**Kick-off: crawler-mounted automatic sounding machine**

Survey firms test house plots with the screw weight sounding test of JIS A 1221. Loading and turning rods by hand takes two people and gives uneven records. We want a self-propelled machine that one operator walks to the test point, sets up and runs. It must record depth, load and half turns.

**Test**
- Rods are 19 mm in diameter. The standard point is 33.3 mm across and 200 mm long.
- Load rises in steps to 1 kN, then the rod is turned. Depth is 10 m.
- Rod pull 1.5 kN, vertical travel 160 mm/s.
- Rotation 25 rpm, 210 N m peak.
- Supply is 100 V, carried on board, at most 1,200 W.

**Moving it**
- Packed with all its kit: at most 2,100 mm long, 1,250 mm wide, 1,650 mm high and 500 kg.
- Loose rods aside, nothing above 1,250 mm on the move, so that the operator sees over it.
- At most 3.5 km/h. It climbs a 15-degree loading ramp.
- Mean ground pressure at most 20 kPa, for freshly levelled plots.
- An operator walking backwards must not be pinned by it.

**Handling**
- Anything lifted at every test: at most 20 kg.
- Units removed for repair: at most 40 kg, for two people.
- No set-up action over 250 N by hand.

**Conditions**
Rain, mud and grit, several tests a day, lorry transport between sites.

**Business**
We expect to sell 100 a year. Works cost should stay under 14,000 euros, and tooling made only for this machine under 15,000 euros in total. Processes and suppliers are open.

The designer's answer:

**Weight, not thrust**

The test is a dead-weight test. When the point breaks into a soft layer the load must follow at once, and a motor pushing through gears would lag. So the carriage itself is the load: 1 kN needs 102 kg, and I budget 110 kg to cover friction. Of this, 45 kg is loose steel. One block would break the 20 kg limit, so it becomes three 40 mm plates, the heaviest about 15 kg, hung by handles on two horns.

The motor only lifts or holds back. Two one-way clutches in the last gear let the carriage settle on the rod while the motor lowers ahead of it. Lower load steps come from holding back part of the weight.

Lifting needs 1.1 kN of carriage plus 1.5 kN of pull, 2.6 kN. A ball screw would need 850 mm of thread kept out of grit, and a rope stretches under the depth reading. I fix a 15.875 mm pitch roller chain to the mast and let a 21-tooth sprocket climb it. A 400 W motor gives 2.2 N m. Through 20:48 gears and a 32:1 reducer, 2.2 x 2.4 x 32 x 0.89 / 0.053 m = 2.8 kN. The reducer sees 2.6 kN x 0.053 m = 138 N m against its rated 150. Holding the carriage takes 1.1 kN x 0.053 m / 76.8 = 0.8 N m at the motor, and its spring brake gives 4.

The stroke is 850 mm, so a 750 mm rod goes down in one pass with room to re-grip.

The pull acts 329 mm ahead of the chain, which makes 0.49 kN m, and the overhung weights and chuck add about 0.31. Rollers 268 mm apart in height on two rails then carry about 1.5 kN each. A 24 mm roller, 14 mm wide, presses with about 570 MPa. The wall of a mild steel tube would dent, so the rails are solid C45 bars, hardened and ground to 31.4 mm, screwed to the welded mast. Four acetal pads centre the carriage with 0.4 mm of play a side.

**Turning the rod and reading it**

A friction chuck would need 210 N m / (9.5 mm x 0.15) = 147 kN of grip on a muddy rod. Instead three 12 mm balls enter grooves in the rod, at about 210 / (3 x 0.013) = 5.4 kN each. A spring-loaded sleeve holds them in, and pushing it down 12 mm frees the rod. The price is wear: the balls bed into the groove edges, so rods are wearing parts.

The second 400 W motor drives through 40:1 and a 15:30 chain: 2.2 x 40 x 2 x 0.9 = 158 N m continuous, with 210 as a short peak. A sprag clutch lets a sinking point turn the rod ahead of the motor.

Thrust passes through two angular contact bearings to a strain-gauged ring, while two roller bearings take the side load, so friction stays off the reading. Ten vanes on the chuck sprocket count the turns.

The rod joint is the tightest part. At a friction of 0.15, 210 N m screws the M14 joint up to about 78 kN. On the 11.4 mm neck that is 765 MPa, and about 1,020 MPa with the torsion. Hardened 42CrMo4 yields near 1,200. Greased to a friction of 0.10, though, the joint reaches about 110 kN and 1,280 MPa, so a stronger one must be worked out before release.

**Getting the mast down**

Upright, the mast reaches 1,638 mm, far over the 1,250 line. Laid forward from its foot it would reach 1,290 mm ahead, and with the grips 1,155 mm behind, the machine would be 2,445 mm long. So it folds back 67.5 degrees onto a padded rest over the handlebars.

Tipped where it stands, the lift housing's rear top edge would land inside the engine's air cleaner. The stand therefore first runs 280 mm forward on two rollers in slotted guides. Latches drop behind the rollers, and a pin locks the stand upright or folded. The mast's weight holds it on either stop. Past the balance point, though, it would drop with nothing to slow it and could crush a hand. Before release the stand needs a damper that works both ways. With plates off and carriage down, the tipping moment is about 235 N m. Pushed at the top bar, 1.26 m above the pivot, that is about 190 N.

Rods standing upright, some doubled end to end, would pass 1,850 mm, so the rack leans them at 48 degrees.

**The carrier**

At about 420 kg, two tracks 180 mm wide with 690 mm on the ground give 4.1 kN / 0.248 m2 = 16.5 kPa. Four wheels with 100 x 150 mm of contact each would press with about 68 kPa. A 2.6 kW petrol engine drives through 80 and 150 mm pulleys and a 30:1 gearbox: 64 rpm at the sprockets, 2.8 km/h. The 15-degree ramp takes 4.1 x (0.26 + 0.1) = 1.5 kN, and the sprockets give 325 N m / 0.115 m = 2.8 kN. At that speed an electric drive from the test's supply would need 1.5 kN x 0.77 m/s / 0.7 = 1.65 kW on the ramp, over the 1,200 W allowed.

The rod stands 144 mm ahead of the front idlers, so pulling would press the nose down. Two screw-clamped legs at the front take this. For travel they swing up level.

A bar across the handlebars, pressed by the operator's body, knocks the clutch lever out, and it stays out. On a ramp a machine out of clutch would still roll onto the operator, so the same lever must also be made to set a brake on both axles before any machine is sold.

Generator and control box sit on the left, rods and plates on the right. One plate rides in a pocket beside the rods, the other two on the deck.

**Power and cables**

Both motors at 70 percent efficiency take 1.14 kW, and the controls about 35 W. A 1.6 kVA generator covers those watts; whether it also carries the inverters' current peaks is to be tested. The stop button drops the supply to both inverters and closes the lift brake.

One 21 mm hybrid cable hangs in a free loop to the carriage. A cable chain would collect mud and stand in the way of the fold. The folded unit's plug dips below the deck, so a drained trough keeps it from the track.

**Making a hundred a year**

A casting or moulding tool for a few parts would use up the 15,000 euros. So the structure is laser-cut plate, bent sheet and sawn tube, welded. Spindle, shafts and gears are turned, hobbed and hardened. Engine, gearbox, tracks, generator, motors and reducer are bought. Sheet covers take bends and welded ends. The lift's three bearing plates are lined up on a mandrel and reamed together with their base for dowels, which saves a precision housing.

Chassis, frame, stand and mast are welded and painted first. Gearbox and running gear follow, then the frame on four bolts through crush sleeves, then the engine. The carriage goes on the mast from below before the mast is bolted to its stand. Lift and chuck units are built on the bench and clamped to the carriage by knobs; the lift unit also has two screws at its rear.

**Check against the brief**

- Load to 1 kN: sized by mass. Friction and accuracy to JIS A 1221 are to be tested.
- Rods 19 mm, point 33.3 x 200 mm: met as drawn.
- Records: depth encoder, load ring, vanes and printer are drawn; the logging is to be tested.
- Depth: met. 15 rods and the point, less the chuck's lowest height, give 10,746 mm; 14 rods would end 4 mm short.
- Pull 1.5 kN: not shown. 2.8 kN against 2.6 is 8 percent over, on a guessed efficiency and before guide friction. It is to be measured; a shortfall needs a stronger motor and reducer. Travel 160 mm/s: met, but not together; the buyer must say if both are wanted at once. That speed needs 77 Hz, where torque falls and only about 1.1 kN of pull is left.
- 25 rpm: met at about 70 Hz, where about 135 N m is left continuously. 210 N m: a short peak only, at lower speed, and missed with greased threads until the rod joint is strengthened; the joint is to be tested.
- 100 V, 1,200 W: about 1,180 W by estimate, with both motors at rated load. Inverter losses of only 3 percent make it about 1,210: missed until the inverters are set to keep both motors from full load at once. The draw and the inverters' current peaks are to be tested.
- Packed size: met, about 1,895 x 1,130 x 1,490 mm. Without rods: met, about 1,115 mm.
- Mass: met. The first budget is 365 kg; counted piece by piece it comes nearer 420.
- Speed 2.8 km/h and ground pressure 16.5 kPa: met. Ramp: drive force met, 2.8 kN against 1.5; grip, tipping and brake to be worked out and tested.
- Pinning: missed on a ramp until the clutch lever sets the brake. At 15 degrees the brake must hold 4.1 kN x 0.26 x 0.115 m = 123 N m at the sprockets; its grip and the link's travel are to be worked out. The trip bar is to be tested with people of different heights, and the brake on the ramp with both steering levers pulled, since these uncouple the tracks: it must act past the gearbox's dog clutches.
- Lifted at every test: met, 15 kg. Repair units: met by estimate, the chuck unit heaviest at about 33 kg.
- Hand force: about 190 N by estimate, and the damper's drag comes on top; to be tested. The push that slides the stand has yet to be worked out. Safe folding: missed until the damper slows the mast. It may add at most 60 N at the top bar, or 76 N m at the pivot; its drag, and mounts that allow the stand's 280 mm run, are to be worked out.
- Rain and mud: seals, gaskets and drains are in place; to be tested.
- Lorry transport, several tests a day: not shown; lashing loads and wear life need working out.
- Works cost and tooling: not costed; both must be before release. Bought drives and tool-free processes serve them.

Folding bends the main cable to about 65 mm radius at its plug, tight for 21 mm: moving cable usually wants 7.5 x 21 = 158 mm. A broken earth core could leave the carriage live, so no machine may leave the works until its cable has that radius. For now it is missed; whether a plug with its cable entry at the side gives it inside the trough is to be worked out. The model still has the tight cable bend and the weak rod joint, and it lacks the stand's damper, the axle brake and the link to it from the clutch lever.

One more compromise stays: the plates must come off before every fold.

design.py (build123d, millimetres) builds the pieces and their assembly, and ends with product, the parts list, where each made piece names the folder of its shop programs. Part 1 of 8:

FILE: design.py
"""Crawler-mounted automatic screw weight sounding machine (JIS A 1221).

z is up, y = 0 is the mast's centre, +y points from the handlebars to the rod.
"""
import math

from build123d import *


SIDES = (-1, 1)
CORNERS = [(a, b) for a in SIDES for b in SIDES]
# Turns that point a piece's z axis
UP, DOWN, RIGHT, LEFT, FORE, AFT = (0, 0, 0), (180, 0, 0), (0, 90, 0), (0, -90, 0), (-90, 0, 0), (90, 0, 0)
OUT, ENDWAYS = {-1: LEFT, 1: RIGHT}, {-1: AFT, 1: FORE}


def circle_of(d, count, first=0, centre=(0, 0)):
    """Places on a pitch circle."""
    turns = [math.radians(first + k * 360 / count) for k in range(count)]
    return [(centre[0] + d / 2 * math.cos(t), centre[1] + d / 2 * math.sin(t)) for t in turns]


# Standards
PITCH = {3: 0.5, 4: 0.7, 5: 0.8, 6: 1, 8: 1.25, 10: 1.5, 12: 1.75, 14: 2}  # ISO 261
CLEAR = {3: 3.4, 4: 4.5, 5: 5.5, 6: 6.6, 8: 9, 10: 11, 12: 13.5}  # ISO 273
HEXAGON = {4: (7, 2.8, 3.2), 6: (10, 4, 5.2), 8: (13, 5.3, 6.8), 10: (16, 6.4, 8.4), 12: (18, 7.5, 10.8)}  # across flats, head, nut
CAP_HEAD = {3: (5.5, 2.5), 4: (7, 3), 5: (8.5, 4), 6: (10, 5), 8: (13, 6)}  # head, key
CIRCLIP = {  # DIN 471: groove, thickness, lug, back, plier hole, gap
    8: (7.6, 0.8, 3.2, 1.5, 1.2, 2), 16: (15.2, 1, 3.7, 2.2, 1.7, 3.3), 20: (19, 1.2, 4, 2.6, 2, 3.6),
    25: (23.9, 1.2, 4.4, 3, 2, 4.2), 35: (33, 1.5, 5.6, 3.9, 2.5, 5), 40: (37.5, 1.75, 6, 4.4, 2.5, 5.6),
}
KEY = {12: (4, 4, 2.5), 14: (5, 5, 3), 15: (5, 5, 3), 20: (6, 6, 3.5), 25: (8, 7, 4), 40: (12, 8, 5)}  # DIN 6885: width, height, depth in the shaft
CLINCH = {4: (5.4, 7.9, 2), 5: (6.4, 8.7, 2), 6: (8.7, 11, 4)}  # self-clinching nuts: hole, body, height
PRESS, BEARING_PRESS = 0.04, 0.02  # interference of a bush or drawn cup, and of a ball bearing (N7)
BEARINGS = {6001: (12, 28, 8, 17.1), 6004: (20, 42, 12, 27), 6005: (25, 47, 12, 32), 7008: (40, 68, 15, 50)}  # bore, outside, width, inner ring

# Running gear
TRACK_X, TRACK_W, TRACK_PITCH, TRACK_LINKS, TRACK_TEETH = 240, 180, 60, 35, 12
WHEEL_R, TRACK_BAND, AXLE_Z = 105, 14, 135
WHEELBASE = (TRACK_LINKS - TRACK_TEETH) * TRACK_PITCH / 2
SPROCKET_Y = -570
IDLER_Y, ROCKER_Y = SPROCKET_Y + WHEELBASE, SPROCKET_Y + WHEELBASE / 2
ROLLER_D, ROLLER_SPAN = 100, 95
ROLLER_DROP = WHEEL_R - ROLLER_D / 2
HUB_HALF, FORK_HALF, FORK_T, FORK_REACH = 52, 56, 6, 110
WHEEL_SEAT, WHEEL_SEAL_W = 33, 7  # outside each wheel bearing a lip seal keeps the mud out
TENSION_Y, TENSION_T, TENSION_SPAN = -55, 20, (-18, 66)
TENSION_SCREWS = [(s * 30, z) for z in (0, 48) for s in SIDES]  # four carry each idler's fork: 23 back to fit the track, 14 on to tighten it
ROCKER_APEX, ROCKER_ARC, ROCKER_FLANGE, ROCKER_STOP_Y, ROCKER_STOP_D = 74, 135, 1.5, 90, 16
ROCKER_HALF = TRACK_X + FORK_HALF + FORK_T + ROCKER_FLANGE + 0.8
ARC_DROP = ROCKER_ARC * math.sqrt(2) - ROCKER_APEX
ROCKER_SWING = math.degrees(math.asin((ROCKER_STOP_Y**2 + ARC_DROP**2 - (ROCKER_ARC + ROCKER_STOP_D / 2) ** 2) / (2 * ROCKER_STOP_Y * ARC_DROP)))
AXLE_BOLTS = [(-32, 0), (32, 0), (0, 32)]
DRIVE_HUB_X, DRIVE_HUB_L = 205, 65

# Chassis, engine and gearbox
CHASSIS_X, CHASSIS_T, BEARER_Z = 129, 6, 275
BEARER_YS, FRAME_BOLT_X, CRUSH_HOLE = (-445, 30), 100, 14.3  # each tube has its own sleeves, welded in and dressed flush, so the bolts clamp frame to bearer
REAR_BEARER_Y, BEARER_HALF = BEARER_YS[0] - 22.5, 138  # the bearers end inboard of the tracks, which run 30 clear of the frame
FENDER_X, FENDER_Y, FENDER_HALF, FENDER_LINE = 218, -505, 66, [(30, 0), (-112, 0), (-235, -38)]
BED_Z, CRANK_HEIGHT, CRANK_Y = 259, 106, -620
CRANK_Z = BED_Z + CRANK_HEIGHT
ENGINE_BOLTS = [(-5 + a * 33, b * 81) for a, b in CORNERS]
INPUT_Y, INPUT_Z, BELT_X = -690, 195, 108
ENGINE_PULLEY, GEARBOX_PULLEY = 80, 150  # datum diameters, section A
JOCKEY, JOCKEY_D, JOCKEY_WAY, JOCKEY_X = (-716, 331), 80, -33, CHASSIS_X - 6  # on the belt's slack run
GEARBOX_X, LAYSHAFT, LAYSHAFT_D = (-94, 38), (-632.2, 166.1), 108.4
STAY_BOLTS = [(-770, 195), (-745, 160)]
SHIFT_PIVOT, SHIFT_LEAN, SHIFT_THROW = (-15, -780, 240), 30, 23
SHIFT_BRANCH, SHIFT_ENGAGE = 12, 17  # degrees: from the middle across to either branch of the gate, and forward into it
GATE_Y, GATE_Z, GATE_SLOPE = -767, 318, 19
BUMPER_Y, BUMPER_Z = -872, 205
BUMPER_PATH = [(-238, 125, 0), (-196, 0, 0), (196, 0, 0), (238, 125, 0)]
GUARD_X, GUARD_REAR = (84, 148), -775
GUARD_LINE = [(GUARD_REAR, 112), (GUARD_REAR, 432), (-720, 468), (-560, 468), (-560, BED_Z + 1.5), (-526, BED_Z + 1.5)]
GUARD_FACE = [(137, 100), (137, 290), (GUARD_X[1], 312), (GUARD_X[1], 480)]  # set in, to stand 13 from the track
GUARD_BOLTS, GUARD_SCREWS = [(96, -540), (118, -540)], [(98, 243), (122, 243)]

# Handlebars and mast rest
GRIP_X, GRIP_Z, HANDLE_D = 234, 835, 25
HANDLEBAR_PATH = [(0, 0, 2), (0, 0, 75), (44, -459, 535), (44, -664, 535)]
HANDLEBAR_FOOT = (190, -486)  # through both walls of a short tube on the rear bearer
BRIDGE_Y, BRIDGE_Z, BRIDGE_W, BRIDGE_T = -980, GRIP_Z + HANDLE_D / 2, 40, 10
SHELF_Z, SHELF_BOLT_X, SAFETY_X = BRIDGE_Z + BRIDGE_T, 143, 207
SAFETY_Y, SAFETY_Z, PERCH_Y = -1012, 815, -1010
SAFETY_HALF, SAFETY_REACH = 179, (-54, -81)  # the bar stands 48 behind the shelf's edge
SAFETY_PATH = [(-SAFETY_X - 10, 0, 0), (-SAFETY_HALF, 0, 0), (-SAFETY_HALF, *SAFETY_REACH), (SAFETY_HALF, *SAFETY_REACH), (SAFETY_HALF, 0, 0), (SAFETY_X + 10, 0, 0)]
CLUTCH_PIVOT, CLUTCH_OFF, CLUTCH_GRIP, LEVER_PLATE_T = (-180, -990, 785), 200, 150, 5  # pulled back to engage, it still hangs ahead of the safety bar
LEVER_PLATE_Y, SAFETY_BRACKET_T = CLUTCH_PIVOT[1] + 25, 4
STRIKER_X, STRIKER_T, STRIKER_PIN, STRIKER_TAIL, STRIKER_TOE = -197, 4, (-1, -100), (33, 13), 8  # about the bar's pivot
STRIKER_REACH = (CLUTCH_PIVOT[1] - SAFETY_Y - STRIKER_PIN[0], SAFETY_Z + STRIKER_PIN[1] - CLUTCH_PIVOT[2])
CLUTCH_THROW = CLUTCH_OFF - math.degrees(math.atan2(*STRIKER_REACH) + math.asin(10 / math.hypot(*STRIKER_REACH)))
SAFETY_THROW = math.degrees(math.asin((BRIDGE_Z - SAFETY_BRACKET_T - SAFETY_Z - 5) / math.hypot(*STRIKER_TAIL)) - math.atan2(*STRIKER_TAIL[::-1]))
REST_HALF, REST_Y, REST_LEAN, REST_BOLT_X = 85, -945, 22, 62
PAD_D, PAD_UP, REST_H, REST_EAR_X = 60, 42, 172, 28
REST_Z = SHELF_Z + 6
PAD_Y, PAD_Z = REST_Y + PAD_UP * math.tan(math.radians(REST_LEAN)), REST_Z + PAD_UP

# White frame
FRAME_Z, RAIL, CROSS_W, DECK_T = 300, 30, 40, 3
RAIL_Z, DECK_Z = FRAME_Z + RAIL / 2, FRAME_Z + RAIL + DECK_T
FRAME_HALF, FRAME_REAR, DECK_FRONT, ARM_X = 360, -875, 230, 155
LEG_X, LEG_YS = 264, (-865, 560)
SOCKET_D, SOCKET_WALL, SOCKET_Z, SOCKET_L = 42.4, 3.2, 150, 225  # DN 32 pipe
LEG_D, LEG_L, FOOT_W, FOOT_T = 34, 364, 120, 6  # JIS 25A pipe
CLAMP_UP = 18  # from a socket's end to its clamp screw
STOW_FEET, STOW_POST, EYE_YS = [(-768, FRAME_Z + RAIL), (470, DECK_Z)], 62, (-820, 483)
FRAME_FRONT, EAR_REACH, EAR_T, LUG_T = LEG_YS[1] - SOCKET_D / 2, 48, 5, 12
EAR_PLAY = 0.5  # a side, for the lug's stock, the ears' welds and the coats
LUG_H, EAR_X = STOW_POST + SOCKET_D / 2 - EAR_REACH, LUG_T / 2 + EAR_PLAY + EAR_T  # a front leg swings up into line with its stow sleeve
GENERATOR, OUTLET = (-503, -422, FRAME_Z + 2), (95, 212, 190)
GENERATOR_WELL, GENERATOR_STARTER, GENERATOR_SWITCH = 112, (130, 130), (134, 62)
WEIGHT_RAIL_XS, WEIGHT_RAIL_PATH = (252, 348), [(0, -40, 0), (0, -40, 75), (0, 220, 75), (0, 220, 0)]
WEIGHT_STOP_YS = (-26, 206)  # two weights, 220 x 80, stand in a bay of 226 x 86
GENERATOR_TRAY, BOX_TRAY, TRAY_H = (304, 524), (312, 350), 55
TRAY_DRAIN_D, TRAY_DRAINS = 8, [(a * 90, b * 195) for a, b in CORNERS]  # under the generator
MAIN_CABLE_D, CABLE_CLIPS, CLIP_SCREW = 21, [(-271, y) for y in (-150, -30, 90)], 19
TROUGH, TROUGH_TOP, TROUGH_FLOOR, TROUGH_L, TROUGH_H, TROUGH_LIP = (-56, -215), 86, 44, 360, 125, 14  # the folded unit's plug and cable hang in it
RACK_FOOT, RACK_YAW, RACK_HALF, ROD_SLOPE = (288, -560, DECK_Z), -7, 50, 48
RACK_H, RACK_HEEL, HEEL_FACE, ROD_STOP = 400, 65, 4.6, 6  # the mouth's height; where the rods' floor meets the deck; its heel; the rods' ends
RACK_BACK, LOW_TUBE, LOW_MOUTH, POCKET_Y, POCKET_W = [(-35, 0), (55, RACK_H)], 125, 400, -15, 56
RACK_BACK_SLOPE = math.degrees(math.atan2(RACK_H, RACK_BACK[1][0] - RACK_BACK[0][0]))

# Cradle: the stand slides forward and then tips back onto the rest
STAND_Z, STAND_HALF, STAND_TUBE = DECK_Z + 15, 217, 60
STAND_REAR, STAND_FRONT = -200, 390
STAND_X, STAND_IN = STAND_HALF - STAND_TUBE / 2, STAND_HALF - STAND_TUBE
PIVOT_Y, PIVOT_Z, CRADLE_TRAVEL = -170, STAND_Z + STAND_TUBE / 2, 280
CRADLE_X, CRADLE_T, LOCK_Y, TRAVEL_LOCK, SEAT_Y = 220, 8, 285, 70, 320
CRADLE_ROLLER_R, CRADLE_ROLLER_W, CRADLE_SPARE, LATCH_REACH = 15, 15, 2, 45
CRADLE_LATCH_Y = PIVOT_Y + CRADLE_TRAVEL + LATCH_REACH
SEAT_SCREWS = [(a * (STAND_X + 10), SEAT_Y + b * 40) for a, b in CORNERS]
PAD_BACK, PAD_RISE = PIVOT_Y + CRADLE_TRAVEL - PAD_Y, PAD_Z - PIVOT_Z

# Mast, heights above the stand's underside
MAST_H, MAST_W, MAST_WALL, MAST_SEAT, MAST_FOOT_T, MAST_TUBE_TOP = 1290, 100, 3, 55, 12, 1210
MAST_START = MAST_SEAT + MAST_FOOT_T
MAST_Z = STAND_Z + MAST_START
POST, TOP_BAR_L, POST_T, POST_W = 30, 400, 12, 25
STRIP_T, STRIP_W, STRIP_STOCK, STRIP_L = 16, 31.4, 32, 1170  # flat bar 32 x 16, ground on both running faces
GUIDE_X = MAST_W / 2 + POST_T + STRIP_T
STRIP_SCREWS = [STRIP_L / 2 + 125 * (k - 4.5) for k in range(10)]
MAST_WINDOWS = [(80, 50, 12, 432), (30, 30, 14, 348)]  # width, height, corner, place
MAST_BOLTS = [(a * 30, b * 30) for a, b in CORNERS]
MAST_DRAIN_D = 16  # through foot and seat: lets out the rain that enters by the windows
DOGS, LONG_DOG = [(-38, 1353), (-38, 520)], (36, 1341)  # the end switch senses the two on the left, 23 before each buffer
BUFFER_H, LOW_BUFFER_X, STOP_PAD_H, STOP_PAD_X = 20, 122, 3, 97
FOLD = math.degrees(math.atan2(PAD_BACK, PAD_RISE) + math.asin((-PIVOT_Y - MAST_W / 2 - PAD_D / 2) / math.hypot(PAD_BACK, PAD_RISE)))

# Carriage, heights above the beam's top
CARRIAGE_Z, BEAM_H, BEAM_W, BEAM_REAR, BEAM_FRONT, END_T = 746, 75, 25, -160, 388, 6
CHEEK_X, CHEEK_T, COLLAR_Z, COLLAR_T = 110, 4, 249, 8
BEAM_X = CHEEK_X + BEAM_W
GUIDE_ROLLER_D, ROLLER_BAR_T, ROLLER_ZS = 24, 20, (-44, 224)
GUIDE_ROLLERS = [(s * (STRIP_W / 2 + GUIDE_ROLLER_D / 2 + 0.05), z) for z in ROLLER_ZS for s in SIDES]
SLIDE_PAD_ZS, PAD_SHIM = (-20, 200), 0.5  # shims are chosen to suit the welded mast
SLIDE_PLAY = 0.4  # a side; less than the 0.55 that the lift sprocket has in its chain
KNOB_X, KNOB_YS, HOOK_X = 147, (-34, 278), 120
LOCATING_PINS, KEYHOLE_L = [(s * (CHEEK_X + BEAM_W / 2), 105) for s in SIDES], 20
LIFT_DOWN = STAND_Z + MAST_SEAT + BUFFER_H + BEAM_H - CARRIAGE_Z
LIFT_UP = STAND_Z + MAST_H - POST - STOP_PAD_H - COLLAR_Z - COLLAR_T - CARRIAGE_Z

# Lift: motor, 20 : 54 : 48 spur gears, one-way clutches, 32 : 1 reducer, sprocket on the fixed chain
CHAIN_PITCH, CHAIN_ROLLER, CHAIN_LINKS = 15.875, 10.16, 61  # JIS 50
TAB_HOLE_X, TAB_FACE, TAB_TIP, TAB_W, CHAIN_STRIP_T = 15.9, 10.3, 23.4, 12.7, 5  # its K-1 attachment
CHAIN_Y = -MAST_W / 2 - CHAIN_STRIP_T - TAB_FACE
LIFT_TEETH, LIFT_SPROCKET_W, REDUCER_RATIO = 21, 8.5, 32
LIFT_R = LIFT_TEETH * CHAIN_PITCH / 2 / math.pi
LIFT_AXIS, MOTOR_AXIS, SPEED_AXIS = (CHAIN_Y - LIFT_R, 68), (-135, 195), (-135, 95)
MODULE, PINION_TEETH, IDLER_TEETH, WHEEL_TEETH, BACKLASH, GEAR_W, GEAR_X = 1.5, 20, 54, 48, 0.1, 16, -118
GEAR_HUB, GEAR_BUSH_L, ONE_WAY_L = (-12, 27), 3.5, 16
GEAR_SPAN = math.dist(MOTOR_AXIS, LIFT_AXIS)
MESH_1, MESH_2 = MODULE * (PINION_TEETH + IDLER_TEETH) / 2, MODULE * (IDLER_TEETH + WHEEL_TEETH) / 2
IDLER_WAY = math.atan2(LIFT_AXIS[1] - MOTOR_AXIS[1], LIFT_AXIS[0] - MOTOR_AXIS[0]) - math.acos((MESH_1**2 + GEAR_SPAN**2 - MESH_2**2) / (2 * MESH_1 * GEAR_SPAN))
IDLER_AXIS = (MOTOR_AXIS[0] + MESH_1 * math.cos(IDLER_WAY), MOTOR_AXIS[1] + MESH_1 * math.sin(IDLER_WAY))
CHAIN_Z = CARRIAGE_Z + LIFT_AXIS[1] - 20 * CHAIN_PITCH  # the lowest roller
CHAIN_SCREWS = [(s * TAB_HOLE_X, (k + 0.5) * CHAIN_PITCH) for k in range(0, CHAIN_LINKS, 10) for s in SIDES]
CHAIN_TOP, STRIP_BOLTS = CHAIN_LINKS * CHAIN_PITCH, [(0, 40 + 150 * k) for k in range(7)]  # under the chain
ANCHOR_SCREW_Z = CHAIN_TOP + 13
ANCHOR_SCREWS = [(s * TAB_HOLE_X, ANCHOR_SCREW_Z) for s in SIDES]  # flush beside the anchor, so that the chain's pull can't peel the strip off the mast
HOUSING_LEFT, HOUSING_RIGHT, HOUSING_REAR, HOUSING_FRONT, COVER_T, SEAM_Z = -182, 167, -199, -70, 1.5, 133
INSIDE_REAR, INSIDE_FRONT = HOUSING_REAR + COVER_T, HOUSING_FRONT - COVER_T
LIFT_BASE_T, MOTOR_X, OUTER_X, STEADY_X, TAIL_X = 8, -100, -149, 30, 123
STEADY_T, IDLER_PILOT = 15, 2
GEAR_HOOD_LINE = [(HOUSING_FRONT, LIFT_BASE_T), (HOUSING_FRONT, 248), (-160, 248), (HOUSING_REAR, 211), (HOUSING_REAR, SEAM_Z)]
BELT_HOOD_LINE = [(HOUSING_FRONT, LIFT_BASE_T), (HOUSING_FRONT, 243), (HOUSING_REAR, 243), (HOUSING_REAR, SEAM_Z)]
MOTOR_BOLTS, REDUCER_BOLTS, ENCODER_BOLTS = circle_of(75, 4, 45), circle_of(65, 4, 45), circle_of(46, 2)
LONG_FEET, SHORT_FEET = (-182, -90), (-140, -88)
PLATE_FEET = [(x, y) for x, ys in ((MOTOR_X - 5, LONG_FEET), (OUTER_X - 5, SHORT_FEET), (STEADY_X + STEADY_T / 2, SHORT_FEET), (TAIL_X + 5, LONG_FEET)) for y in ys]
LONG_DOWELS, SHORT_DOWELS, DOWEL_DEPTH = (-160, -78), (-130, -98), 14  # they set the three bearing plates in line
PLATE_DOWELS = [(x, y) for x, ys in ((MOTOR_X - 5, LONG_DOWELS), (OUTER_X - 5, SHORT_DOWELS), (STEADY_X + STEADY_T / 2, SHORT_DOWELS)) for y in ys]
COVER_SCREWS = [(-170, 4), (150, 4), (MOTOR_X - 5, 125), (TAIL_X + 5, 125)]
HOOD_SCREW_ZS, SEAM_SCREWS = (141, 220), [(-172, 140), (-75, 140)]
SIDE_GUIDE_Y = -114
SIDE_SCREWS = [(y, LIFT_BASE_T / 2) for y in (-178, SIDE_GUIDE_Y)]
HOOD_SPACERS, HOOD_SPACER_L = [(-80, 55), (-80, 195)], HOUSING_RIGHT - COVER_T - TAIL_X - 10
MAIN_SOCKET, LINK_SOCKET, SOCKET_SCREWS = (-82, 53), (-158, 140), [(a * 65, b * 16) for a, b in CORNERS]
SOCKET_H, PLUG_H = 28, 98
LINK_SCREWS = [(a * 13, b * 13) for a, b in CORNERS]
LIFT_TIES, COVER_TIE, LEAD_CLIP, LEAD_CLIP_SCREW = [(-15, -178), (50, -178)], (50, 100), (22, 126), 11
TERMINAL_XS, TERMINAL_ZS, TERMINAL_FRONT, ENTRY_Y = (-178, -10), (28, 80), -161.5, -180  # the sealed box behind the main socket
GLANDS = {12: (15, 4.5), 16: (19, 8)}  # M x 1.5: across flats, cable
ENTRIES = {"depth": (-168, 12), "speed": (-56, 12), "switch": (-32, 12), "link": (-146, 16), "motor": (-84, 16)}  # place and gland of each lead
DISTRIBUTOR, DISTRIBUTOR_H = (-156, -176, TERMINAL_ZS[0] + COVER_T), 18
DISTRIBUTOR_WAYS = [(12.5 * k + s * 2.1, 4.2 * row) for k in (-1, 0, 1) for row in (-1, 0, 1) for s in SIDES]  # six each for +24 V, ground and earth
LIFT_HANDLE, LIFT_HANDLE_L, END_SWITCH, TRANSMISSION_KEY = (-132, 113), 100, (-38, -84), (-35, -19)

# Chuck: 40 : 1 gearmotor, one-way clutch, 15 : 30 chain
ROD_Y, ROD_D, ROD_L, ROD_THREAD, ROD_STUD = 264, 19, 750, 14, 18
POINT_D, POINT_L = 33.3, 200  # JIS A 1221
CHUCK_PLATE_T, PEDESTAL_TOP, CHUCK_CHAIN_Z = 12, 90, -28
DRIVE_PITCH, DRIVE_ROLLER, DRIVE_LINKS, DRIVE_TEETH, DRIVE_SPAN = 12.7, 8.51, 46, (15, 30), 146.1  # ISO 08B-1
GEARMOTOR_Y = 122
GEARMOTOR = (math.sqrt(DRIVE_SPAN**2 - (ROD_Y - GEARMOTOR_Y) ** 2), GEARMOTOR_Y)
DRIVE_WAY = math.degrees(math.atan2(ROD_Y - GEARMOTOR_Y, -GEARMOTOR[0]))
DRIVE_RADII = [DRIVE_PITCH / 2 / math.sin(math.pi / n) for n in DRIVE_TEETH]
DRIVE_SLANT = math.asin((DRIVE_RADII[0] - DRIVE_RADII[1]) / DRIVE_SPAN)
DRIVE_RUN = DRIVE_SPAN * math.cos(DRIVE_SLANT) / DRIVE_PITCH  # a straight run, in pitches
HOUSING_BOLTS, CAP_BOLTS, PEDESTAL_BOLTS = circle_of(92, 4, 45), circle_of(90, 4, 45), circle_of(90, 4, 45)
BALL_D, BALL_R, BALL_Z, NECK_D, SLEEVE_Z, SLEEVE_TRAVEL = 12, 13, 146, 38, 114, 12
RACE_R, RACE_DEPTH = 6.4, 0.5  # under torque the balls bed in a ground race of the sleeve, as in a ball bearing
RACE = (BALL_Z - SLEEVE_Z, (NECK_D + 0.1) / 2 + RACE_DEPTH - RACE_R, RACE_R)
GROOVE = (40, 60)  # from either end of a rod
ROD_GROOVES = [GROOVE, (ROD_L - GROOVE[1], ROD_L - GROOVE[0])]
SPINDLE_STACK, LOAD_RING_Z, LOAD_PAD_W, CAP_Z = (8, 23, 38, 68), 53, 14, 84  # roller, angular, angular and roller bearing
LOAD_RING_D, GAUGE_Z = 67.8, LOAD_RING_Z + 10
RING_SCREW_Z, RING_SLOT_W, RING_SLOT_L, RING_SLOT_R = 5, 4.5, 7, 31  # the anti-turn screw stands 1.5 from either end of its slot, and takes no thrust
LOAD_FLOAT, THRUST_RELIEF, CAP_SPIGOT = 0.3, 68.6, 76  # the thrust bearings and the load ring float, clear of the bore and free of preload
PRESSURE_Z = LOAD_RING_Z + 12 + LOAD_FLOAT
SPINDLE_SEAT = 39.98  # 40 g6, ground: sprocket and bearings slide on, and the lock nut clamps the rings
SPRING_Z, SPRING_L, SPRING_FREE = 104, 36, 56  # 32 N hold the 11 N sleeve locked
RETAINER_Z, RETAINER_T, GUIDE_BUSH_L, POCKET_DEPTH = 182, 3, 8, 9.5
SPINDLE_KEY, SPROCKET_CLIP_Z, CLUTCH_Z, CLUTCH_KEY, O_RING_Z = (-31, -3), CHUCK_CHAIN_Z - 3.6, 57, (50, 75), 98
DRIVE_BEARING_ZS, DRIVE_KEY, DRIVE_CLIP_Z = (-17.4, 34), (-50, -25), CHUCK_CHAIN_Z - 24.4
CHAIN_TAKE_UP = (-3, 1)  # the pedestal slides this far from and toward the rod, to set the chain's slack
VANES, VANE_Z, VANE_T, COUNTER_GAP = 10, -14, 3, 1.5
COUNTER_PITCH = 1  # IEC 60947-5-2: M8 x 1
ROD_FLATS, ROD_ACROSS = [(72, 92), (ROD_L - 28, ROD_L - 8)], 16
ROD_Z = BALL_Z + GROOVE[1] - ROD_L
SHIELD_SCREWS, COUNTER_X = [(a * 95, 215 + b * 100) for a, b in CORNERS], 61
SHIELD_X, SHIELD_YS, SHIELD_H = 82, (70, 345), 62  # closed all round the chain
JUNCTION_Y, JUNCTION_SCREWS = 354, [(-68, 0), (68, 0)]
GLAND_X, GLAND_Y, GLAND_Z, MOTOR_TIE = 68, 17, 38, (-100, 225)
JUNCTION_GLANDS = {(-1, 1): 22, (-1, -1): 19, (1, 1): 15, (1, -1): 15}  # across flats: link cable, motor, gauge and counter
HORN_X, HORN_D = 121.5, 20
HORN_PATH = [(0, 0, 0), (0, 222, 0), (0, 244, 48)]
CHUCK_HANDLE_PATH = [(0, -54, 0), (0, -54, 46), (0, 54, 46), (0, 54, 0)]
WEIGHT_W, WEIGHT_T, WEIGHT_Z = 220, 40, -19  # 45 kg together: the carriage then bears on the rod with 1 kN after friction
WEIGHT_YS = [BEAM_FRONT + END_T + 0.5 + WEIGHT_T / 2 + k * (WEIGHT_T + 0.2) for k in range(3)]
WEIGHT_WAYS = {1: (30, 220), 2: (40, 310), 3: (60, 540)}  # slope and length of the way on which each comes off the horns
WEIGHT_HANDLE_PATH = [(-57, 0, 0), (-57, 0, 52), (57, 0, 52), (57, 0, 0)]

# Control box, about the middle of its underside
BOX, BOX_X, BOX_Y, BOX_H, BOX_T = (-482, 70, DECK_Z + 12), 148, 165, 417, 2
BACK_X = BOX_X - BOX_T
PANEL_PLAY = 1  # a side, for the coats and the scatter of bending and welding
PANEL_X, PANEL_Y = BOX_X + 1.5 + PANEL_PLAY + BOX_T, BOX_Y + PANEL_PLAY + BOX_T  # the panel's flanges lap all four walls and the vent hood
RIM_Z, RIM_W = BOX_H - 2 * BOX_T, 8
GASKET_T, GASKET_GAP = 3, 2  # closed-cell EPDM foam, squeezed by a third
HOOD_X, HOOD_ZS, HOOD_SCREWS = 164.5, (112, 335), [(s * 155, z) for s in SIDES for z in (101, 350)]
KNUCKLE_R, LID_T, LID_DEPTH, LID_HINGE_Y, LID_PIN_L = 3.5, 1.5, 50, 110, 22
LID_AXIS = (PANEL_X + BOX_T + KNUCKLE_R, 462)
LID_REST = (HOOD_X - 3 - LID_AXIS[0], LID_AXIS[1] - HOOD_ZS[1] + 3)  # open, the lid leans on the hood's upper bend
LID_OPEN = 270 - math.degrees(math.atan2(*LID_REST) - math.asin((KNUCKLE_R - 3) / math.hypot(*LID_REST)))
BOX_FEET = [(a * 92, b * 130) for a, b in CORNERS]
PANEL_SCREWS = [(-135, 403), (133, 403)]
DOOR_ZS = (48, 302)  # clear of the tray's wall
DOOR_SCREWS = [(s * 145, z) for s in SIDES for z in (DOOR_ZS[0] + 12, DOOR_ZS[1] - 12)]
FLAP_HALF, FLAP_ZS, FLAP_T, FLAP_KNOB_Z = 130, (326, 380), 3, 362
FLAP_AXIS, FLAP_HINGE_Y, FLAP_LEAF_SCREWS = (-BOX_X - 7.5, 322), 92, (-12, 15)
FLAP_SCREWS = [[(a * FLAP_HINGE_Y + b * 8, FLAP_AXIS[1] + up) for a, b in CORNERS] for up in FLAP_LEAF_SCREWS]
PRINTER, WELL = (-54, 266), (136, 108, 30)  # the printer's 68 door has 92 to swing in before the generator
BOX_HANDLE_ZS, BOX_HANDLE_L, BOX_SOCKET, BOX_INLET, LATCH, LATCH_PIN = (380, 58), 120, (-55, 110), (-138, 72), (-106, 372), (-8, 8)
STOP_BUTTON, LAMP, BEACON, DISPLAY, KEYPAD, TOGGLE = (-100, -115), (105, -108), (122, 100), (58, 65), (-58, 92), (26, -52)
GREEN_BUTTONS, AMBER_BUTTONS, YELLOW_BUTTONS = [(-26, -108), (41, -108), (-26, -32), (-26, 8)], [(-100, -32), (-100, 8)], [(-100, -72), (-44, -70)]
BUTTON_DEPTH, BUTTON_HOLES = 40, [STOP_BUTTON, LAMP, BEACON, *GREEN_BUTTONS, *AMBER_BUTTONS, *YELLOW_BUTTONS, TOGGLE]
BOARD, BOARD_L, BOARD_W, STANDOFF = (-55, 275), 160, 100, 12
BOARD_HOLES = [(a * (BOARD_L / 2 - 5), b * (BOARD_W / 2 - 5)) for a, b in CORNERS] + [(0, -45), (0, 45)]
BOARD_PLUGS = {
    "J1": (-62, 38), "J9": (-47, 38), "J7": (-31, 38), "J8": (-15, 38), "J11": (13, 38), "J10": (39, 38), "J2": (63, 38),
    "J6": (-62, -38), "J5": (-48, -38), "J4": (-22, -38), "J3": (20, -38),
}
INVERTERS, SUPPLY, CONTACTOR, FILTER = [(35, 95), (115, 95)], (115, 255), (-45, 95), (-95, 95)
BREAKER = (-69, 60, 353)  # its toggle stands behind the flap
FLAP_SEAL, FLAP_MAGNETS = (69, 48), [(BREAKER[1] + s * 46, 368) for s in SIDES]  # the seal rings the breaker's opening, and a magnet on each side squeezes it
BACK_HOLES, EARTHS = circle_of(50, 2), [(-138, 25), (-40, 22), (-15, 22), (25, 187), (125, 187)]  # a stud each: supply, filter, main socket and both inverters
TIE_BARS = [(-55, 82), (24, 300)]
BACK_SCREWS = [(y, z + up) for y, z in (*INVERTERS, SUPPLY, CONTACTOR, FILTER) for up, _ in BACK_HOLES]


# Sketches and features

def at(x, y, z, turn=UP, spin=0):
    return Location((x, y, z), turn) * Rot(0, 0, spin)


def outline(*corners):
    """A polygon; a third number rounds that corner."""
    points, runs = [Vector(c[0], c[1]) for c in corners], []
    for k, corner in enumerate(corners):
        p = points[k]
        if len(corner) == 2 or not corner[2]:
            runs.append((p,))
            continue
        a, b = (points[k - 1] - p).normalized(), (points[(k + 1) % len(points)] - p).normalized()
        half = math.acos(a.dot(b)) / 2
        reach, crown = corner[2] / math.tan(half), corner[2] / math.sin(half) - corner[2]
        runs.append((p + a * reach, p + (a + b).normalized() * crown, p + b * reach))
    with BuildSketch(mode=Mode.PRIVATE) as sketch:
        with BuildLine():
            for before, run in zip(runs[-1:] + runs, runs):
                if (run[0] - before[-1]).length > 1e-6:
                    Line(before[-1], run[0])
                if len(run) == 3:
                    ThreePointArc(*run)
        make_face()
    return sketch.sketch


def rect(u0, u1, v0, v1, r=0):
    return outline((u0, v0, r), (u1, v0, r), (u1, v1, r), (u0, v1, r))


def centred(width, height, r=0, centre=(0, 0)):
    return rect(centre[0] - width / 2, centre[0] + width / 2, centre[1] - height / 2, centre[1] + height / 2, r)


def discs(d, places=((0, 0),), centre=(0, 0)):
    with BuildSketch(mode=Mode.PRIVATE) as sketch:
        with Locations(*[(centre[0] + u, centre[1] + v) for u, v in places]):
            Circle(d / 2)
    return sketch.sketch


def regular(across_flats, count=6, first=0):
    return outline(*circle_of(across_flats / math.cos(math.pi / count), count, first))


def clipped_square(width, clip):
    a, b = width / 2, width / 2 - clip
    return outline((-b, -a), (b, -a), (a, -b), (a, b), (b, a), (-b, a), (-a, b), (-a, -b))


def folded(t, *line, inside=None):
    """The section of bent sheet: one face follows the line, and the metal lies to its left."""
    inside = inside or (t if t < 6 else 1.25 * t)
    points = [Vector(*p) for p in line]
    ways = [(b - a).normalized() for a, b in zip(points, points[1:])]
    near, far = [], []
    for p, a, b in zip(points, ways[:1] + ways, ways + ways[-1:]):
        turn = a.cross(b).Z
        radii = (0, 0) if abs(turn) < 1e-6 else (inside + t, inside) if turn > 0 else (inside, inside + t)
        q = p + Vector(-a.Y - b.Y, a.X + b.X) * (t / (1 + a.dot(b)))
        near.append((p.X, p.Y, radii[0]))
        far.append((q.X, q.Y, radii[1]))
    return outline(*near, *far[::-1])


def plane(along, where):
    """Sketches are drawn in (y, z) across x, in (x, z) across y, and in (x, y) across z."""
    return {"x": Plane.YZ.offset(where), "y": Plane.XZ.offset(-where), "z": Plane.XY.offset(where)}[along]


def pad(sketch, start, end, along="z", mode=Mode.ADD):
    extrude(plane(along, min(start, end)) * sketch, abs(end - start), dir=tuple(int(along == a) for a in "xyz"), mode=mode)


def cut(sketch, start, end, along="z"):
    pad(sketch, start, end, along, Mode.SUBTRACT)


def trim(sketch, start, end, along="z"):
    pad(sketch, start, end, along, Mode.INTERSECT)


def blend(along, *sections, ruled=False):
    """A loft through (place, sketch) pairs."""
    loft([plane(along, where) * sketch for where, sketch in sections], ruled=ruled)


def turned(*steps, edge=0.5, mode=Mode.ADD):
    """A stepped round about z from (diameter, from, to), chamfered at both ends."""
    lead = edge if mode == Mode.ADD else -edge
    line = [p for d, start, end in steps for p in ((d / 2, start), (d / 2, end))]
    (r0, z0), (r1, z1) = line[0], line[-1]
    if edge:
        line = [(r0 - lead, z0), (r0, z0 + edge), *line[1:-1], (r1, z1 - edge), (r1 - lead, z1)]
    revolve(Plane.XZ * outline((0, z0), *line, (0, z1)), Axis.Z, mode=mode)


def bored(*steps, edge=0.5):
    turned(*steps, edge=edge, mode=Mode.SUBTRACT)


def ring(outside, bore, start, end):
    revolve(Plane.XZ * rect(bore / 2, outside / 2, start, end), Axis.Z)


def box_tube(width, height, wall, start, end, along):
    pad(centred(width, height, 2 * wall), start, end, along)
    cut(centred(width - 2 * wall, height - 2 * wall, wall), start, end, along)


def bent(points, d, radius, wall=0):
    with BuildLine(mode=Mode.PRIVATE) as path:
        FilletPolyline(*points, radius=radius)
    section = discs(d) - discs(d - 2 * wall) if wall else discs(d)
    sweep(Plane(points[0], z_dir=Vector(points[1]) - Vector(points[0])) * section, path.wire())


def pan(width, length, height, t):
    """An open tray folded up from one blank, with relieved corners."""
    for along, a, b in (("y", width / 2, length / 2), ("x", length / 2, width / 2)):
        pad(folded(t, (-a, height), (-a, 0), (a, 0), (a, height)), 2.5 * t - b, b - 2.5 * t, along)
    for s in SIDES:
        pad(rect(-width / 2, width / 2, 4 * t, height), s * length / 2, s * (length / 2 - t), "y")


def key_shape(d, start, end):
    return rect(-KEY[d][0] / 2, KEY[d][0] / 2, start, end, KEY[d][0] / 2)


def key_seat(d, start, end):
    cut(key_shape(d, start, end), d / 2 - KEY[d][2], d, "x")


def fitted_key(d, start, end):
    pad(key_shape(d, start, end), d / 2 - KEY[d][2], d / 2 - KEY[d][2] + KEY[d][1], "x")


def keyway_floor(d):
    return d / 2 + KEY[d][1] - KEY[d][2] + 0.3


def keyed_bore(d, start, end):
    bored((d, start, end))
    cut(rect(0, keyway_floor(d), -KEY[d][0] / 2, KEY[d][0] / 2), start, end)


def clip_groove(d, start):
    revolve(Plane.XZ * rect(CIRCLIP[d][0] / 2, d, start, start + CIRCLIP[d][1] + 0.1), Axis.Z, mode=Mode.SUBTRACT)


def toothed(count, flank, root):
    """A wheel with a tooth on +x; flank: (radius, half angle) from foot to tip; root: the radius between two teeth."""
    polar = lambda r, a: (r * math.cos(a), r * math.sin(a))
    step = 2 * math.pi / count
    with BuildSketch(mode=Mode.PRIVATE) as sketch:
        with BuildLine():
            for middle in (k * step for k in range(count)):
                rising, falling = ([polar(r, middle + s * a) for r, a in flank] for s in SIDES)
                Spline(*rising)
                ThreePointArc(rising[-1], polar(flank[-1][0], middle), falling[-1])
                Spline(*falling)
                if root < flank[0][0] - 2:  # a roller's seat
                    ThreePointArc(falling[0], polar(root, middle + step / 2), polar(flank[0][0], middle + step - flank[0][1]))
                    continue
                feet = [polar(root, middle + flank[0][1]), polar(root, middle + step - flank[0][1])]
                ThreePointArc(feet[0], polar(root, middle + step / 2), feet[1])
                if root < flank[0][0]:
                    Line(falling[0], feet[0])
                    Line(feet[1], polar(flank[0][0], middle + step - flank[0][1]))
        make_face()
    return sketch.sketch


def spur(teeth):
    """Involute teeth, 20 degrees."""
    pitch, pressure = MODULE * teeth / 2, math.radians(20)
    base, root = pitch * math.cos(pressure), pitch - 1.25 * MODULE
    involute = lambda a: math.tan(a) - a
    half = (math.pi * MODULE / 2 - BACKLASH) / (2 * pitch) + involute(pressure)
    foot = max(base, root)
    radii = [foot + (pitch + MODULE - foot) * (k / 4) ** 1.5 for k in range(5)]
    return toothed(teeth, [(r, half - involute(math.acos(base / r))) for r in radii], root)


def chain_wheel(teeth, pitch_r, roller, tip_r):
    """Teeth that clear a roller as it leaves its seat along a straight chain."""
    seat, rolls = roller / 2 + 0.15, [math.sqrt((tip_r / pitch_r) ** 2 - 1) * math.sqrt(k / 3) for k in range(4)]
    flank = [(pitch_r * math.hypot(1, roll), math.pi / teeth - seat / pitch_r - roll + math.atan(roll)) for roll in rolls]
    return toothed(teeth, flank, pitch_r - seat)


def in_mesh(centre, teeth, spin, other, other_teeth):
    """The spin that meshes a gear with the one before it; both point LEFT."""
    way = math.degrees(math.atan2(other[0] - centre[0], other[1] - centre[1]))
    return way + 180 + (180 + (way - spin) * teeth) / other_teeth


def up_the_rack(along, above=0):
    """(y, z) in the rod rack, from the heel of the rods' floor."""
    c, s = math.cos(math.radians(ROD_SLOPE)), math.sin(math.radians(ROD_SLOPE))
    return RACK_HEEL + along * c - above * s, along * s + above * c


def generator_section(half, low, high):
    return outline((12 - half, low, 25), (half - 12, low, 25), (half + 2, 200, 500), (half - 32, high, 35), (32 - half, high, 35), (-half - 2, 200, 500))


def plug_pins(centre=(0, 0)):
    """JIS C 8303: two blades and an earth pin."""
    return Pos(*centre) * (centred(6.3, 1.5, 0, (-4, 6.35)) + centred(6.3, 1.5, 0, (-4, -6.35)) + discs(4.8, [(7.9, 0)]))


def box_end_holes():
    return discs(CLINCH[4][0], PANEL_SCREWS) + discs(CLEAR[5], [(s * BOX_HANDLE_L / 2, z) for s in SIDES for z in BOX_HANDLE_ZS]) + discs(CLEAR[3], [(0, -8), (0, 8)], LATCH)


def rim_outline(inset):
    return centred(2 * (BACK_X - inset), 2 * (BOX_Y - BOX_T - inset), 2.5)


def door_opening():
    return rect(-132, 132, DOOR_ZS[0] + 22, DOOR_ZS[1] - 22, 8)


def door_outline():
    return rect(-157, 157, *DOOR_ZS, 4) - discs(CLEAR[4], DOOR_SCREWS)


def panel_clips(half):
    """Two barbed arms on a case that is pushed into the panel."""
    for s in SIDES:
        cut(rect(s * (half - 3.2), s * half, -10, 10) - rect(s * (half - 1.2), s * half, -8, 8), -12, 0)
        cut(rect(s * (half - 3.2), s * half, -10, 10), -0.5, 0)
        pad(outline((s * half, -BOX_T), (s * (half + 0.8), -BOX_T), (s * half, -8)), -8, 8, "y")


def pocket_mouth(side):
    flank = Plane((side * 46, 0, 0.5), x_dir=(0, 1, 0), z_dir=(104.5, 0, side * 26))
    extrude(flank * outline((301, -1), (301, 120), (215, 120), (215, 90)), 6, both=True, mode=Mode.SUBTRACT)


def bearing_seats():
    bored((42 - BEARING_PRESS, -HUB_HALF, -WHEEL_SEAT), (36, -WHEEL_SEAT, WHEEL_SEAT), (42 - BEARING_PRESS, WHEEL_SEAT, HUB_HALF))  # 6004 and its seal


def blind_seat(place, d, depth):
    """A flat-bottomed seat with a lead-in, sunk along the place's z."""
    revolve(place * (Plane.XZ * outline((0, 0), (d / 2 + 0.5, 0), (d / 2, 0.5), (d / 2, depth), (0, depth))), Axis(place.position, Plane(place).z_dir), mode=Mode.SUBTRACT)


def belt_round(*wheels):
    """The outline round wheels (u, v, radius), anticlockwise; one with a negative radius bears on its outside."""
    rim = lambda wheel, a: (wheel[0] + wheel[2] * math.cos(a), wheel[1] + wheel[2] * math.sin(a))
    pairs = list(zip(wheels, wheels[1:] + wheels[:1]))
    leaves = [math.atan2(b[1] - a[1], b[0] - a[0]) - math.acos((a[2] - b[2]) / math.dist(a[:2], b[:2])) for a, b in pairs]
    with BuildSketch(mode=Mode.PRIVATE) as sketch:
        with BuildLine():
            for (wheel, following), on, off in zip(pairs, leaves[-1:] + leaves, leaves):
                wrap = (off - on) % math.copysign(math.tau, wheel[2])
                ThreePointArc(rim(wheel, on), rim(wheel, on + wrap / 2), rim(wheel, off))
                Line(rim(wheel, off), rim(following, off))
        make_face()
    return sketch.sketch


def belt_loop(span, r):
    return belt_round((0, 0, r), (span, 0, r))


def chain_links(pitch, roller, width, height, t):
    """A roller chain's inner and outer link, along x with the pins along z."""
    pins, links = circle_of(pitch, 2), []
    plate = centred(pitch + height, height, height / 2) - discs(pitch, circle_of(pitch + 0.8 * height, 2, 90))
    for inside, round_part, half in ((width / 2, discs(roller, pins), width / 2), (width / 2 + t + 0.1, discs(roller / 2, pins), width / 2 + 2 * t + 1.2)):
        with BuildPart(mode=Mode.PRIVATE) as link:
            pad(round_part, -half, half)
            for s in SIDES:
                pad(plate, s * inside, s * (inside + t))
            if not links:
                cut(discs(roller / 2 + 0.08, pins), -pitch, pitch)
        links.append(link.solid())
    return links


# Standard parts

def make_bolt(d, length):
    with BuildPart() as bolt:
        pad(regular(HEXAGON[d][0]), 0, HEXAGON[d][1])
        pad(discs(d), -length, 0)
    return bolt.part


def make_cap_screw(d, length):
    with BuildPart() as screw:
        turned((d, -length, 0), (CAP_HEAD[d][0], 0, d), edge=0.4)
        cut(regular(CAP_HEAD[d][1]), 0.45 * d, d)
    return screw.part


def make_button_screw(d, length):
    with BuildPart() as screw:
        revolve(Plane.XZ * outline((0, -length), (d / 2, -length), (d / 2, 0), (0.95 * d, 0), (0.7 * d, 0.55 * d, 0.45 * d), (0, 0.55 * d)), Axis.Z)
        cut(regular(0.6 * d), 0.2 * d, d)
    return screw.part


def make_countersunk_screw(d, length):
    with BuildPart() as screw:
        revolve(Plane.XZ * outline((0, -length), (d / 2, -length), (d / 2, -0.62 * d), (1.12 * d, 0), (0, 0)), Axis.Z)
        cut(regular(0.65 * d), -0.44 * d, 0)
    return screw.part


def make_wing_screw(d, length):
    with BuildPart() as screw:
        turned((d, -length, 0), (2 * d, 0, 10))
        pad(outline((-7, 1), (7, 1), (22, 14, 4), (13, 22, 4), (0, 8), (-13, 22, 4), (-22, 14, 4)), -1.5, 1.5, "y")
    return screw.part


def make_nut(d):
    with BuildPart() as nut:
        pad(regular(HEXAGON[d][0]) - discs(d), 0, HEXAGON[d][2])
    return nut.part


def make_lock_nut(d):
    with BuildPart() as nut:
        add(make_nut(d))
        ring(HEXAGON[d][0] - 1, d, HEXAGON[d][2], HEXAGON[d][2] + 0.3 * d)
    return nut.part


def make_clinch_nut(d):
    hole, outside, height = CLINCH[d]
    with BuildPart() as nut:
        ring(outside, d, 0, height)
        ring(hole, d, -0.9, 0)
    return nut.part


def make_washer(bore, outside, t):
    with BuildPart() as washer:
        ring(outside, bore, 0, t)
    return washer.part


def make_circlip(d):
    groove, t, lug, back, hole, gap = CIRCLIP[d]
    seat, across = groove / 2, gap / 2 + hole
    with BuildPart() as clip:
        with BuildSketch() as flat:
            add(discs(groove + 1.6 * back, [(0, 0.2 * back)]))
            with Locations((-across, -0.6 * seat), (across, -0.6 * seat)):
                Rectangle(2 * hole, seat + lug, align=(Align.CENTER, Align.MAX))
            Circle(seat + lug, mode=Mode.INTERSECT)
            Circle(seat, mode=Mode.SUBTRACT)
            Rectangle(gap, seat + 2 * lug, align=(Align.CENTER, Align.MAX), mode=Mode.SUBTRACT)
            fillet(flat.vertices(), 0.15 * back)
            add(discs(hole, circle_of(2 * across, 2), (0, -math.sqrt((seat + lug - hole) ** 2 - across**2))), mode=Mode.SUBTRACT)
        extrude(amount=t)
    return clip.part


def make_key(d, length):
    """Drawn as it lies in a shaft about z."""
    with BuildPart() as key:
        fitted_key(d, 0, length)
    return key.part


def make_inner_ring(number):
    bore, _, width, race = BEARINGS[number]
    return make_washer(bore, race, width)


def make_outer_ring(number):
    _, outside, width, race = BEARINGS[number]
    return make_washer(race + 0.1, outside, width)

def make_lip_seal(bore, outside, width):
    a, b = bore / 2, outside / 2
    with BuildPart() as seal:
        revolve(Plane.XZ * outline((a, 0), (b, 0), (b, width), (b - 2, width), (b - 2, 2), (a + 2.5, 2), (a + 2, width - 1), (a, width - 1)), Axis.Z)
    return seal.part


def make_dowel(d, length):
    with BuildPart() as dowel:
        turned((d, 0, length), edge=0.4)
    return dowel.part


# Carrier: chassis

def make_chassis_side():
    # Carries the gearbox, the cross members and the bearers
    with BuildPart() as piece:
        pad(outline((-650, 100, 20), (60, 100, 60), (60, BEARER_Z), (-510, BEARER_Z), (-525, BED_Z - 2), (-650, BED_Z - 2, 10)), 0, CHASSIS_T, "x")
        cut(rect(SPROCKET_Y - 17, SPROCKET_Y + 17, 60, AXLE_Z + 17, 17), 0, CHASSIS_T, "x")
        cut(discs(CLEAR[8], AXLE_BOLTS, (SPROCKET_Y, AXLE_Z)), 0, CHASSIS_T, "x")
        cut(discs(25.3, [(ROCKER_Y, AXLE_Z)]), 0, CHASSIS_T, "x")
        cut(discs(ROCKER_STOP_D + 0.3, circle_of(2 * ROCKER_STOP_Y, 2), (ROCKER_Y, AXLE_Z)), 0, CHASSIS_T, "x")
        cut(Pos(TENSION_Y, AXLE_Z) * rect(-TENSION_T / 2 - 0.4, TENSION_T / 2 + 0.4, TENSION_SPAN[0], TENSION_SPAN[1] + 0.8, 0.4), 0, CHASSIS_T, "x")
        cut(rect(-490, -345, 140, 235, 30), 0, CHASSIS_T, "x")
        cut(rect(-310, -105, 185, 240, 25), 0, CHASSIS_T, "x")
    return piece.part


def make_rocker_shaft():
    with BuildPart() as piece:
        pad(discs(25), -ROCKER_HALF, ROCKER_HALF, "x")
        for s in SIDES:
            cut(discs(10), s * ROCKER_HALF, s * (ROCKER_HALF - 24), "x")
    return piece.part


def make_rocker_stop():
    with BuildPart() as piece:
        pad(discs(ROCKER_STOP_D), 0, TRACK_X - FORK_HALF - CHASSIS_X + 1)
    return piece.part


def make_tension_beam():
    with BuildPart() as piece:
        pad(rect(-290, 290, *TENSION_SPAN) - rect(-100, 100, 12, 36, 10), -TENSION_T / 2, TENSION_T / 2, "y")
        cut(discs(CLEAR[12], [(s * TRACK_X + x, z) for s in SIDES for x, z in TENSION_SCREWS]), -TENSION_T, TENSION_T, "y")
    return piece.part


def make_jockey_bracket():
    # Its slot lets the jockey go 30 back to change the belt, and 14 on to tighten it
    with BuildPart() as piece:
        pad(outline((-648, 222, 4), (-605, 222, 4), (-605, 280, 10), (-745, 371, 12), (-765, 341, 12), (-648, 265, 15)), JOCKEY_X, CHASSIS_X, "x")
        cut(Pos(*JOCKEY) * Rot(0, 0, JOCKEY_WAY) * rect(-35.3, 19.3, -5.3, 5.3, 5.3), JOCKEY_X, CHASSIS_X, "x")
    return piece.part


def make_rear_bearer():
    with BuildPart() as piece:
        box_tube(75, 25, 2, -BEARER_HALF, BEARER_HALF, "x")
        cut(discs(CRUSH_HOLE, [(s * FRAME_BOLT_X, BEARER_YS[0] - REAR_BEARER_Y) for s in SIDES]), -13, 13)
    return piece.part


def make_front_bearer():
    with BuildPart() as piece:
        box_tube(50, 25, 2, -BEARER_HALF, BEARER_HALF, "x")
        cut(discs(CRUSH_HOLE, [(s * FRAME_BOLT_X, 0) for s in SIDES]), -13, 13)
    return piece.part


def crush_sleeve(length):
    turned((14, 0, length), edge=1.5)  # weld chamfers
    cut(discs(CLEAR[8]), 0, length)


def make_bearer_sleeve():
    with BuildPart() as sleeve:
        crush_sleeve(FRAME_Z - BEARER_Z)
    return sleeve.part


def make_handlebar_seat():
    with BuildPart() as piece:
        box_tube(40, 40, 3, -110, 25, "x")
        cut(discs(HANDLE_D + 0.3), -20, 20)
    return piece.part


def make_engine_bed():
    with BuildPart() as piece:
        pad(outline((-CHASSIS_X, -30), (-80, -98, 10), (80, -98, 10), (80, 55, 8), (CHASSIS_X, 55), (CHASSIS_X, 98), (-CHASSIS_X, 98)), -8, 0)
        cut(discs(8, ENGINE_BOLTS), -8, 0)
        cut(discs(6, GUARD_BOLTS, (0, -CRANK_Y)), -8, 0)
    return piece.part


def make_right_fender():
    with BuildPart() as piece:
        pad(folded(2, *FENDER_LINE), -FENDER_HALF, FENDER_HALF, "x")
    return piece.part


def make_left_fender():
    with BuildPart() as piece:
        pad(folded(2, *FENDER_LINE), -FENDER_HALF, FENDER_HALF, "x")
        cut(outline((-73, 10), (-73, -31), (-151.3, -31), (-164, 10)), FENDER_HALF - 28, FENDER_HALF, "x")  # for the engine's starter
    return piece.part


def make_right_handlebar():
    with BuildPart() as piece:
        bent(HANDLEBAR_PATH, HANDLE_D, 50, wall=2.5)
    return piece.part


def make_left_handlebar():
    with BuildPart() as piece:
        mirror(make_right_handlebar(), Plane.YZ)
    return piece.part


def make_handle_bridge():
    with BuildPart() as piece:
        pad(centred(2 * GRIP_X + 10, BRIDGE_W), 0, BRIDGE_T)
        cut(discs(CLEAR[8], [(s * x, 0) for s in SIDES for x in (REST_BOLT_X, SHELF_BOLT_X)]), 0, BRIDGE_T)
    return piece.part


def make_lever_plate():
    with BuildPart() as piece:
        top = BRIDGE_Z - CLUTCH_PIVOT[2]
        pad(outline((-31, -32, 10), (32, -32, 5), (32, top), (-31, top)), 0, LEVER_PLATE_T, "y")
        cut(discs(CLEAR[6], [(0, -16), (0, 0), (0, 16)]) + discs(12, [(STRIKER_X - CLUTCH_PIVOT[0], 0)]), 0, LEVER_PLATE_T, "y")
    return piece.part


def make_lamp_tab():
    with BuildPart() as piece:
        pad(outline((-27, -58, 5), (27, -58, 5), (27, 0), (-27, 0)), -3, 0, "y")
        cut(discs(5.5, [(0, -48), (0, -22)]), -3, 0, "y")
    return piece.part


def make_bumper():
    with BuildPart() as piece:
        bent(BUMPER_PATH, 22, 55, wall=2.5)
    return piece.part


def make_bumper_stay():
    with BuildPart() as piece:
        under_gate = lambda y: (y, GATE_Z + (y - GATE_Y) * math.tan(math.radians(GATE_SLOPE)))
        pad(outline((BUMPER_Y, BUMPER_Z - 15), (-765, 145, 10), (-730, 145, 10), (-730, 200, 10), under_gate(-772), under_gate(-835), (-835, 235, 10), (BUMPER_Y, BUMPER_Z + 15)), -2, 2, "x")
        cut(discs(22.2, [(BUMPER_Y, BUMPER_Z)]), -2, 2, "x")
        cut(discs(CLEAR[8], STAY_BOLTS), -2, 2, "x")
    return piece.part


def make_shift_gate():
    with BuildPart() as piece:
        pad(folded(2, (-97, -28), (-87, 0), (0, 0)), -100, 62, "x")
        cut(outline((-66, -62, 9), (36, -62, 9), (36, -42, 9), (8, -42), (8, -20, 7), (-8, -20, 7), (-8, -42), (-22, -42), (-22, -20, 7), (-38, -20, 7), (-38, -42), (-66, -42, 9)), 0, 2)
    return piece.part


def make_guard_stay():
    # Holds the guard's rear wall from inside
    with BuildPart() as piece:
        z = GUARD_SCREWS[0][1]
        pad(rect(GEARBOX_X[1] + 4, 132, z - 12.5, z + 12.5) - discs(6, GUARD_SCREWS), 0, 6, "y")
    return piece.part


def make_guard_rim():
    with BuildPart() as piece:
        pad(folded(1.5, *GUARD_LINE[::-1]), *GUARD_X, "x")
        trim(outline((0, GUARD_FACE[0][1]), *[(x - 1.5, z) for x, z in GUARD_FACE], (0, GUARD_FACE[-1][1])) - folded(1.5, *GUARD_FACE), GUARD_REAR, 0, "y")
        cut(discs(CLEAR[6], GUARD_BOLTS), BED_Z, BED_Z + 2)
        cut(discs(CLEAR[6], GUARD_SCREWS), GUARD_REAR, GUARD_REAR + 2, "y")
    return piece.part
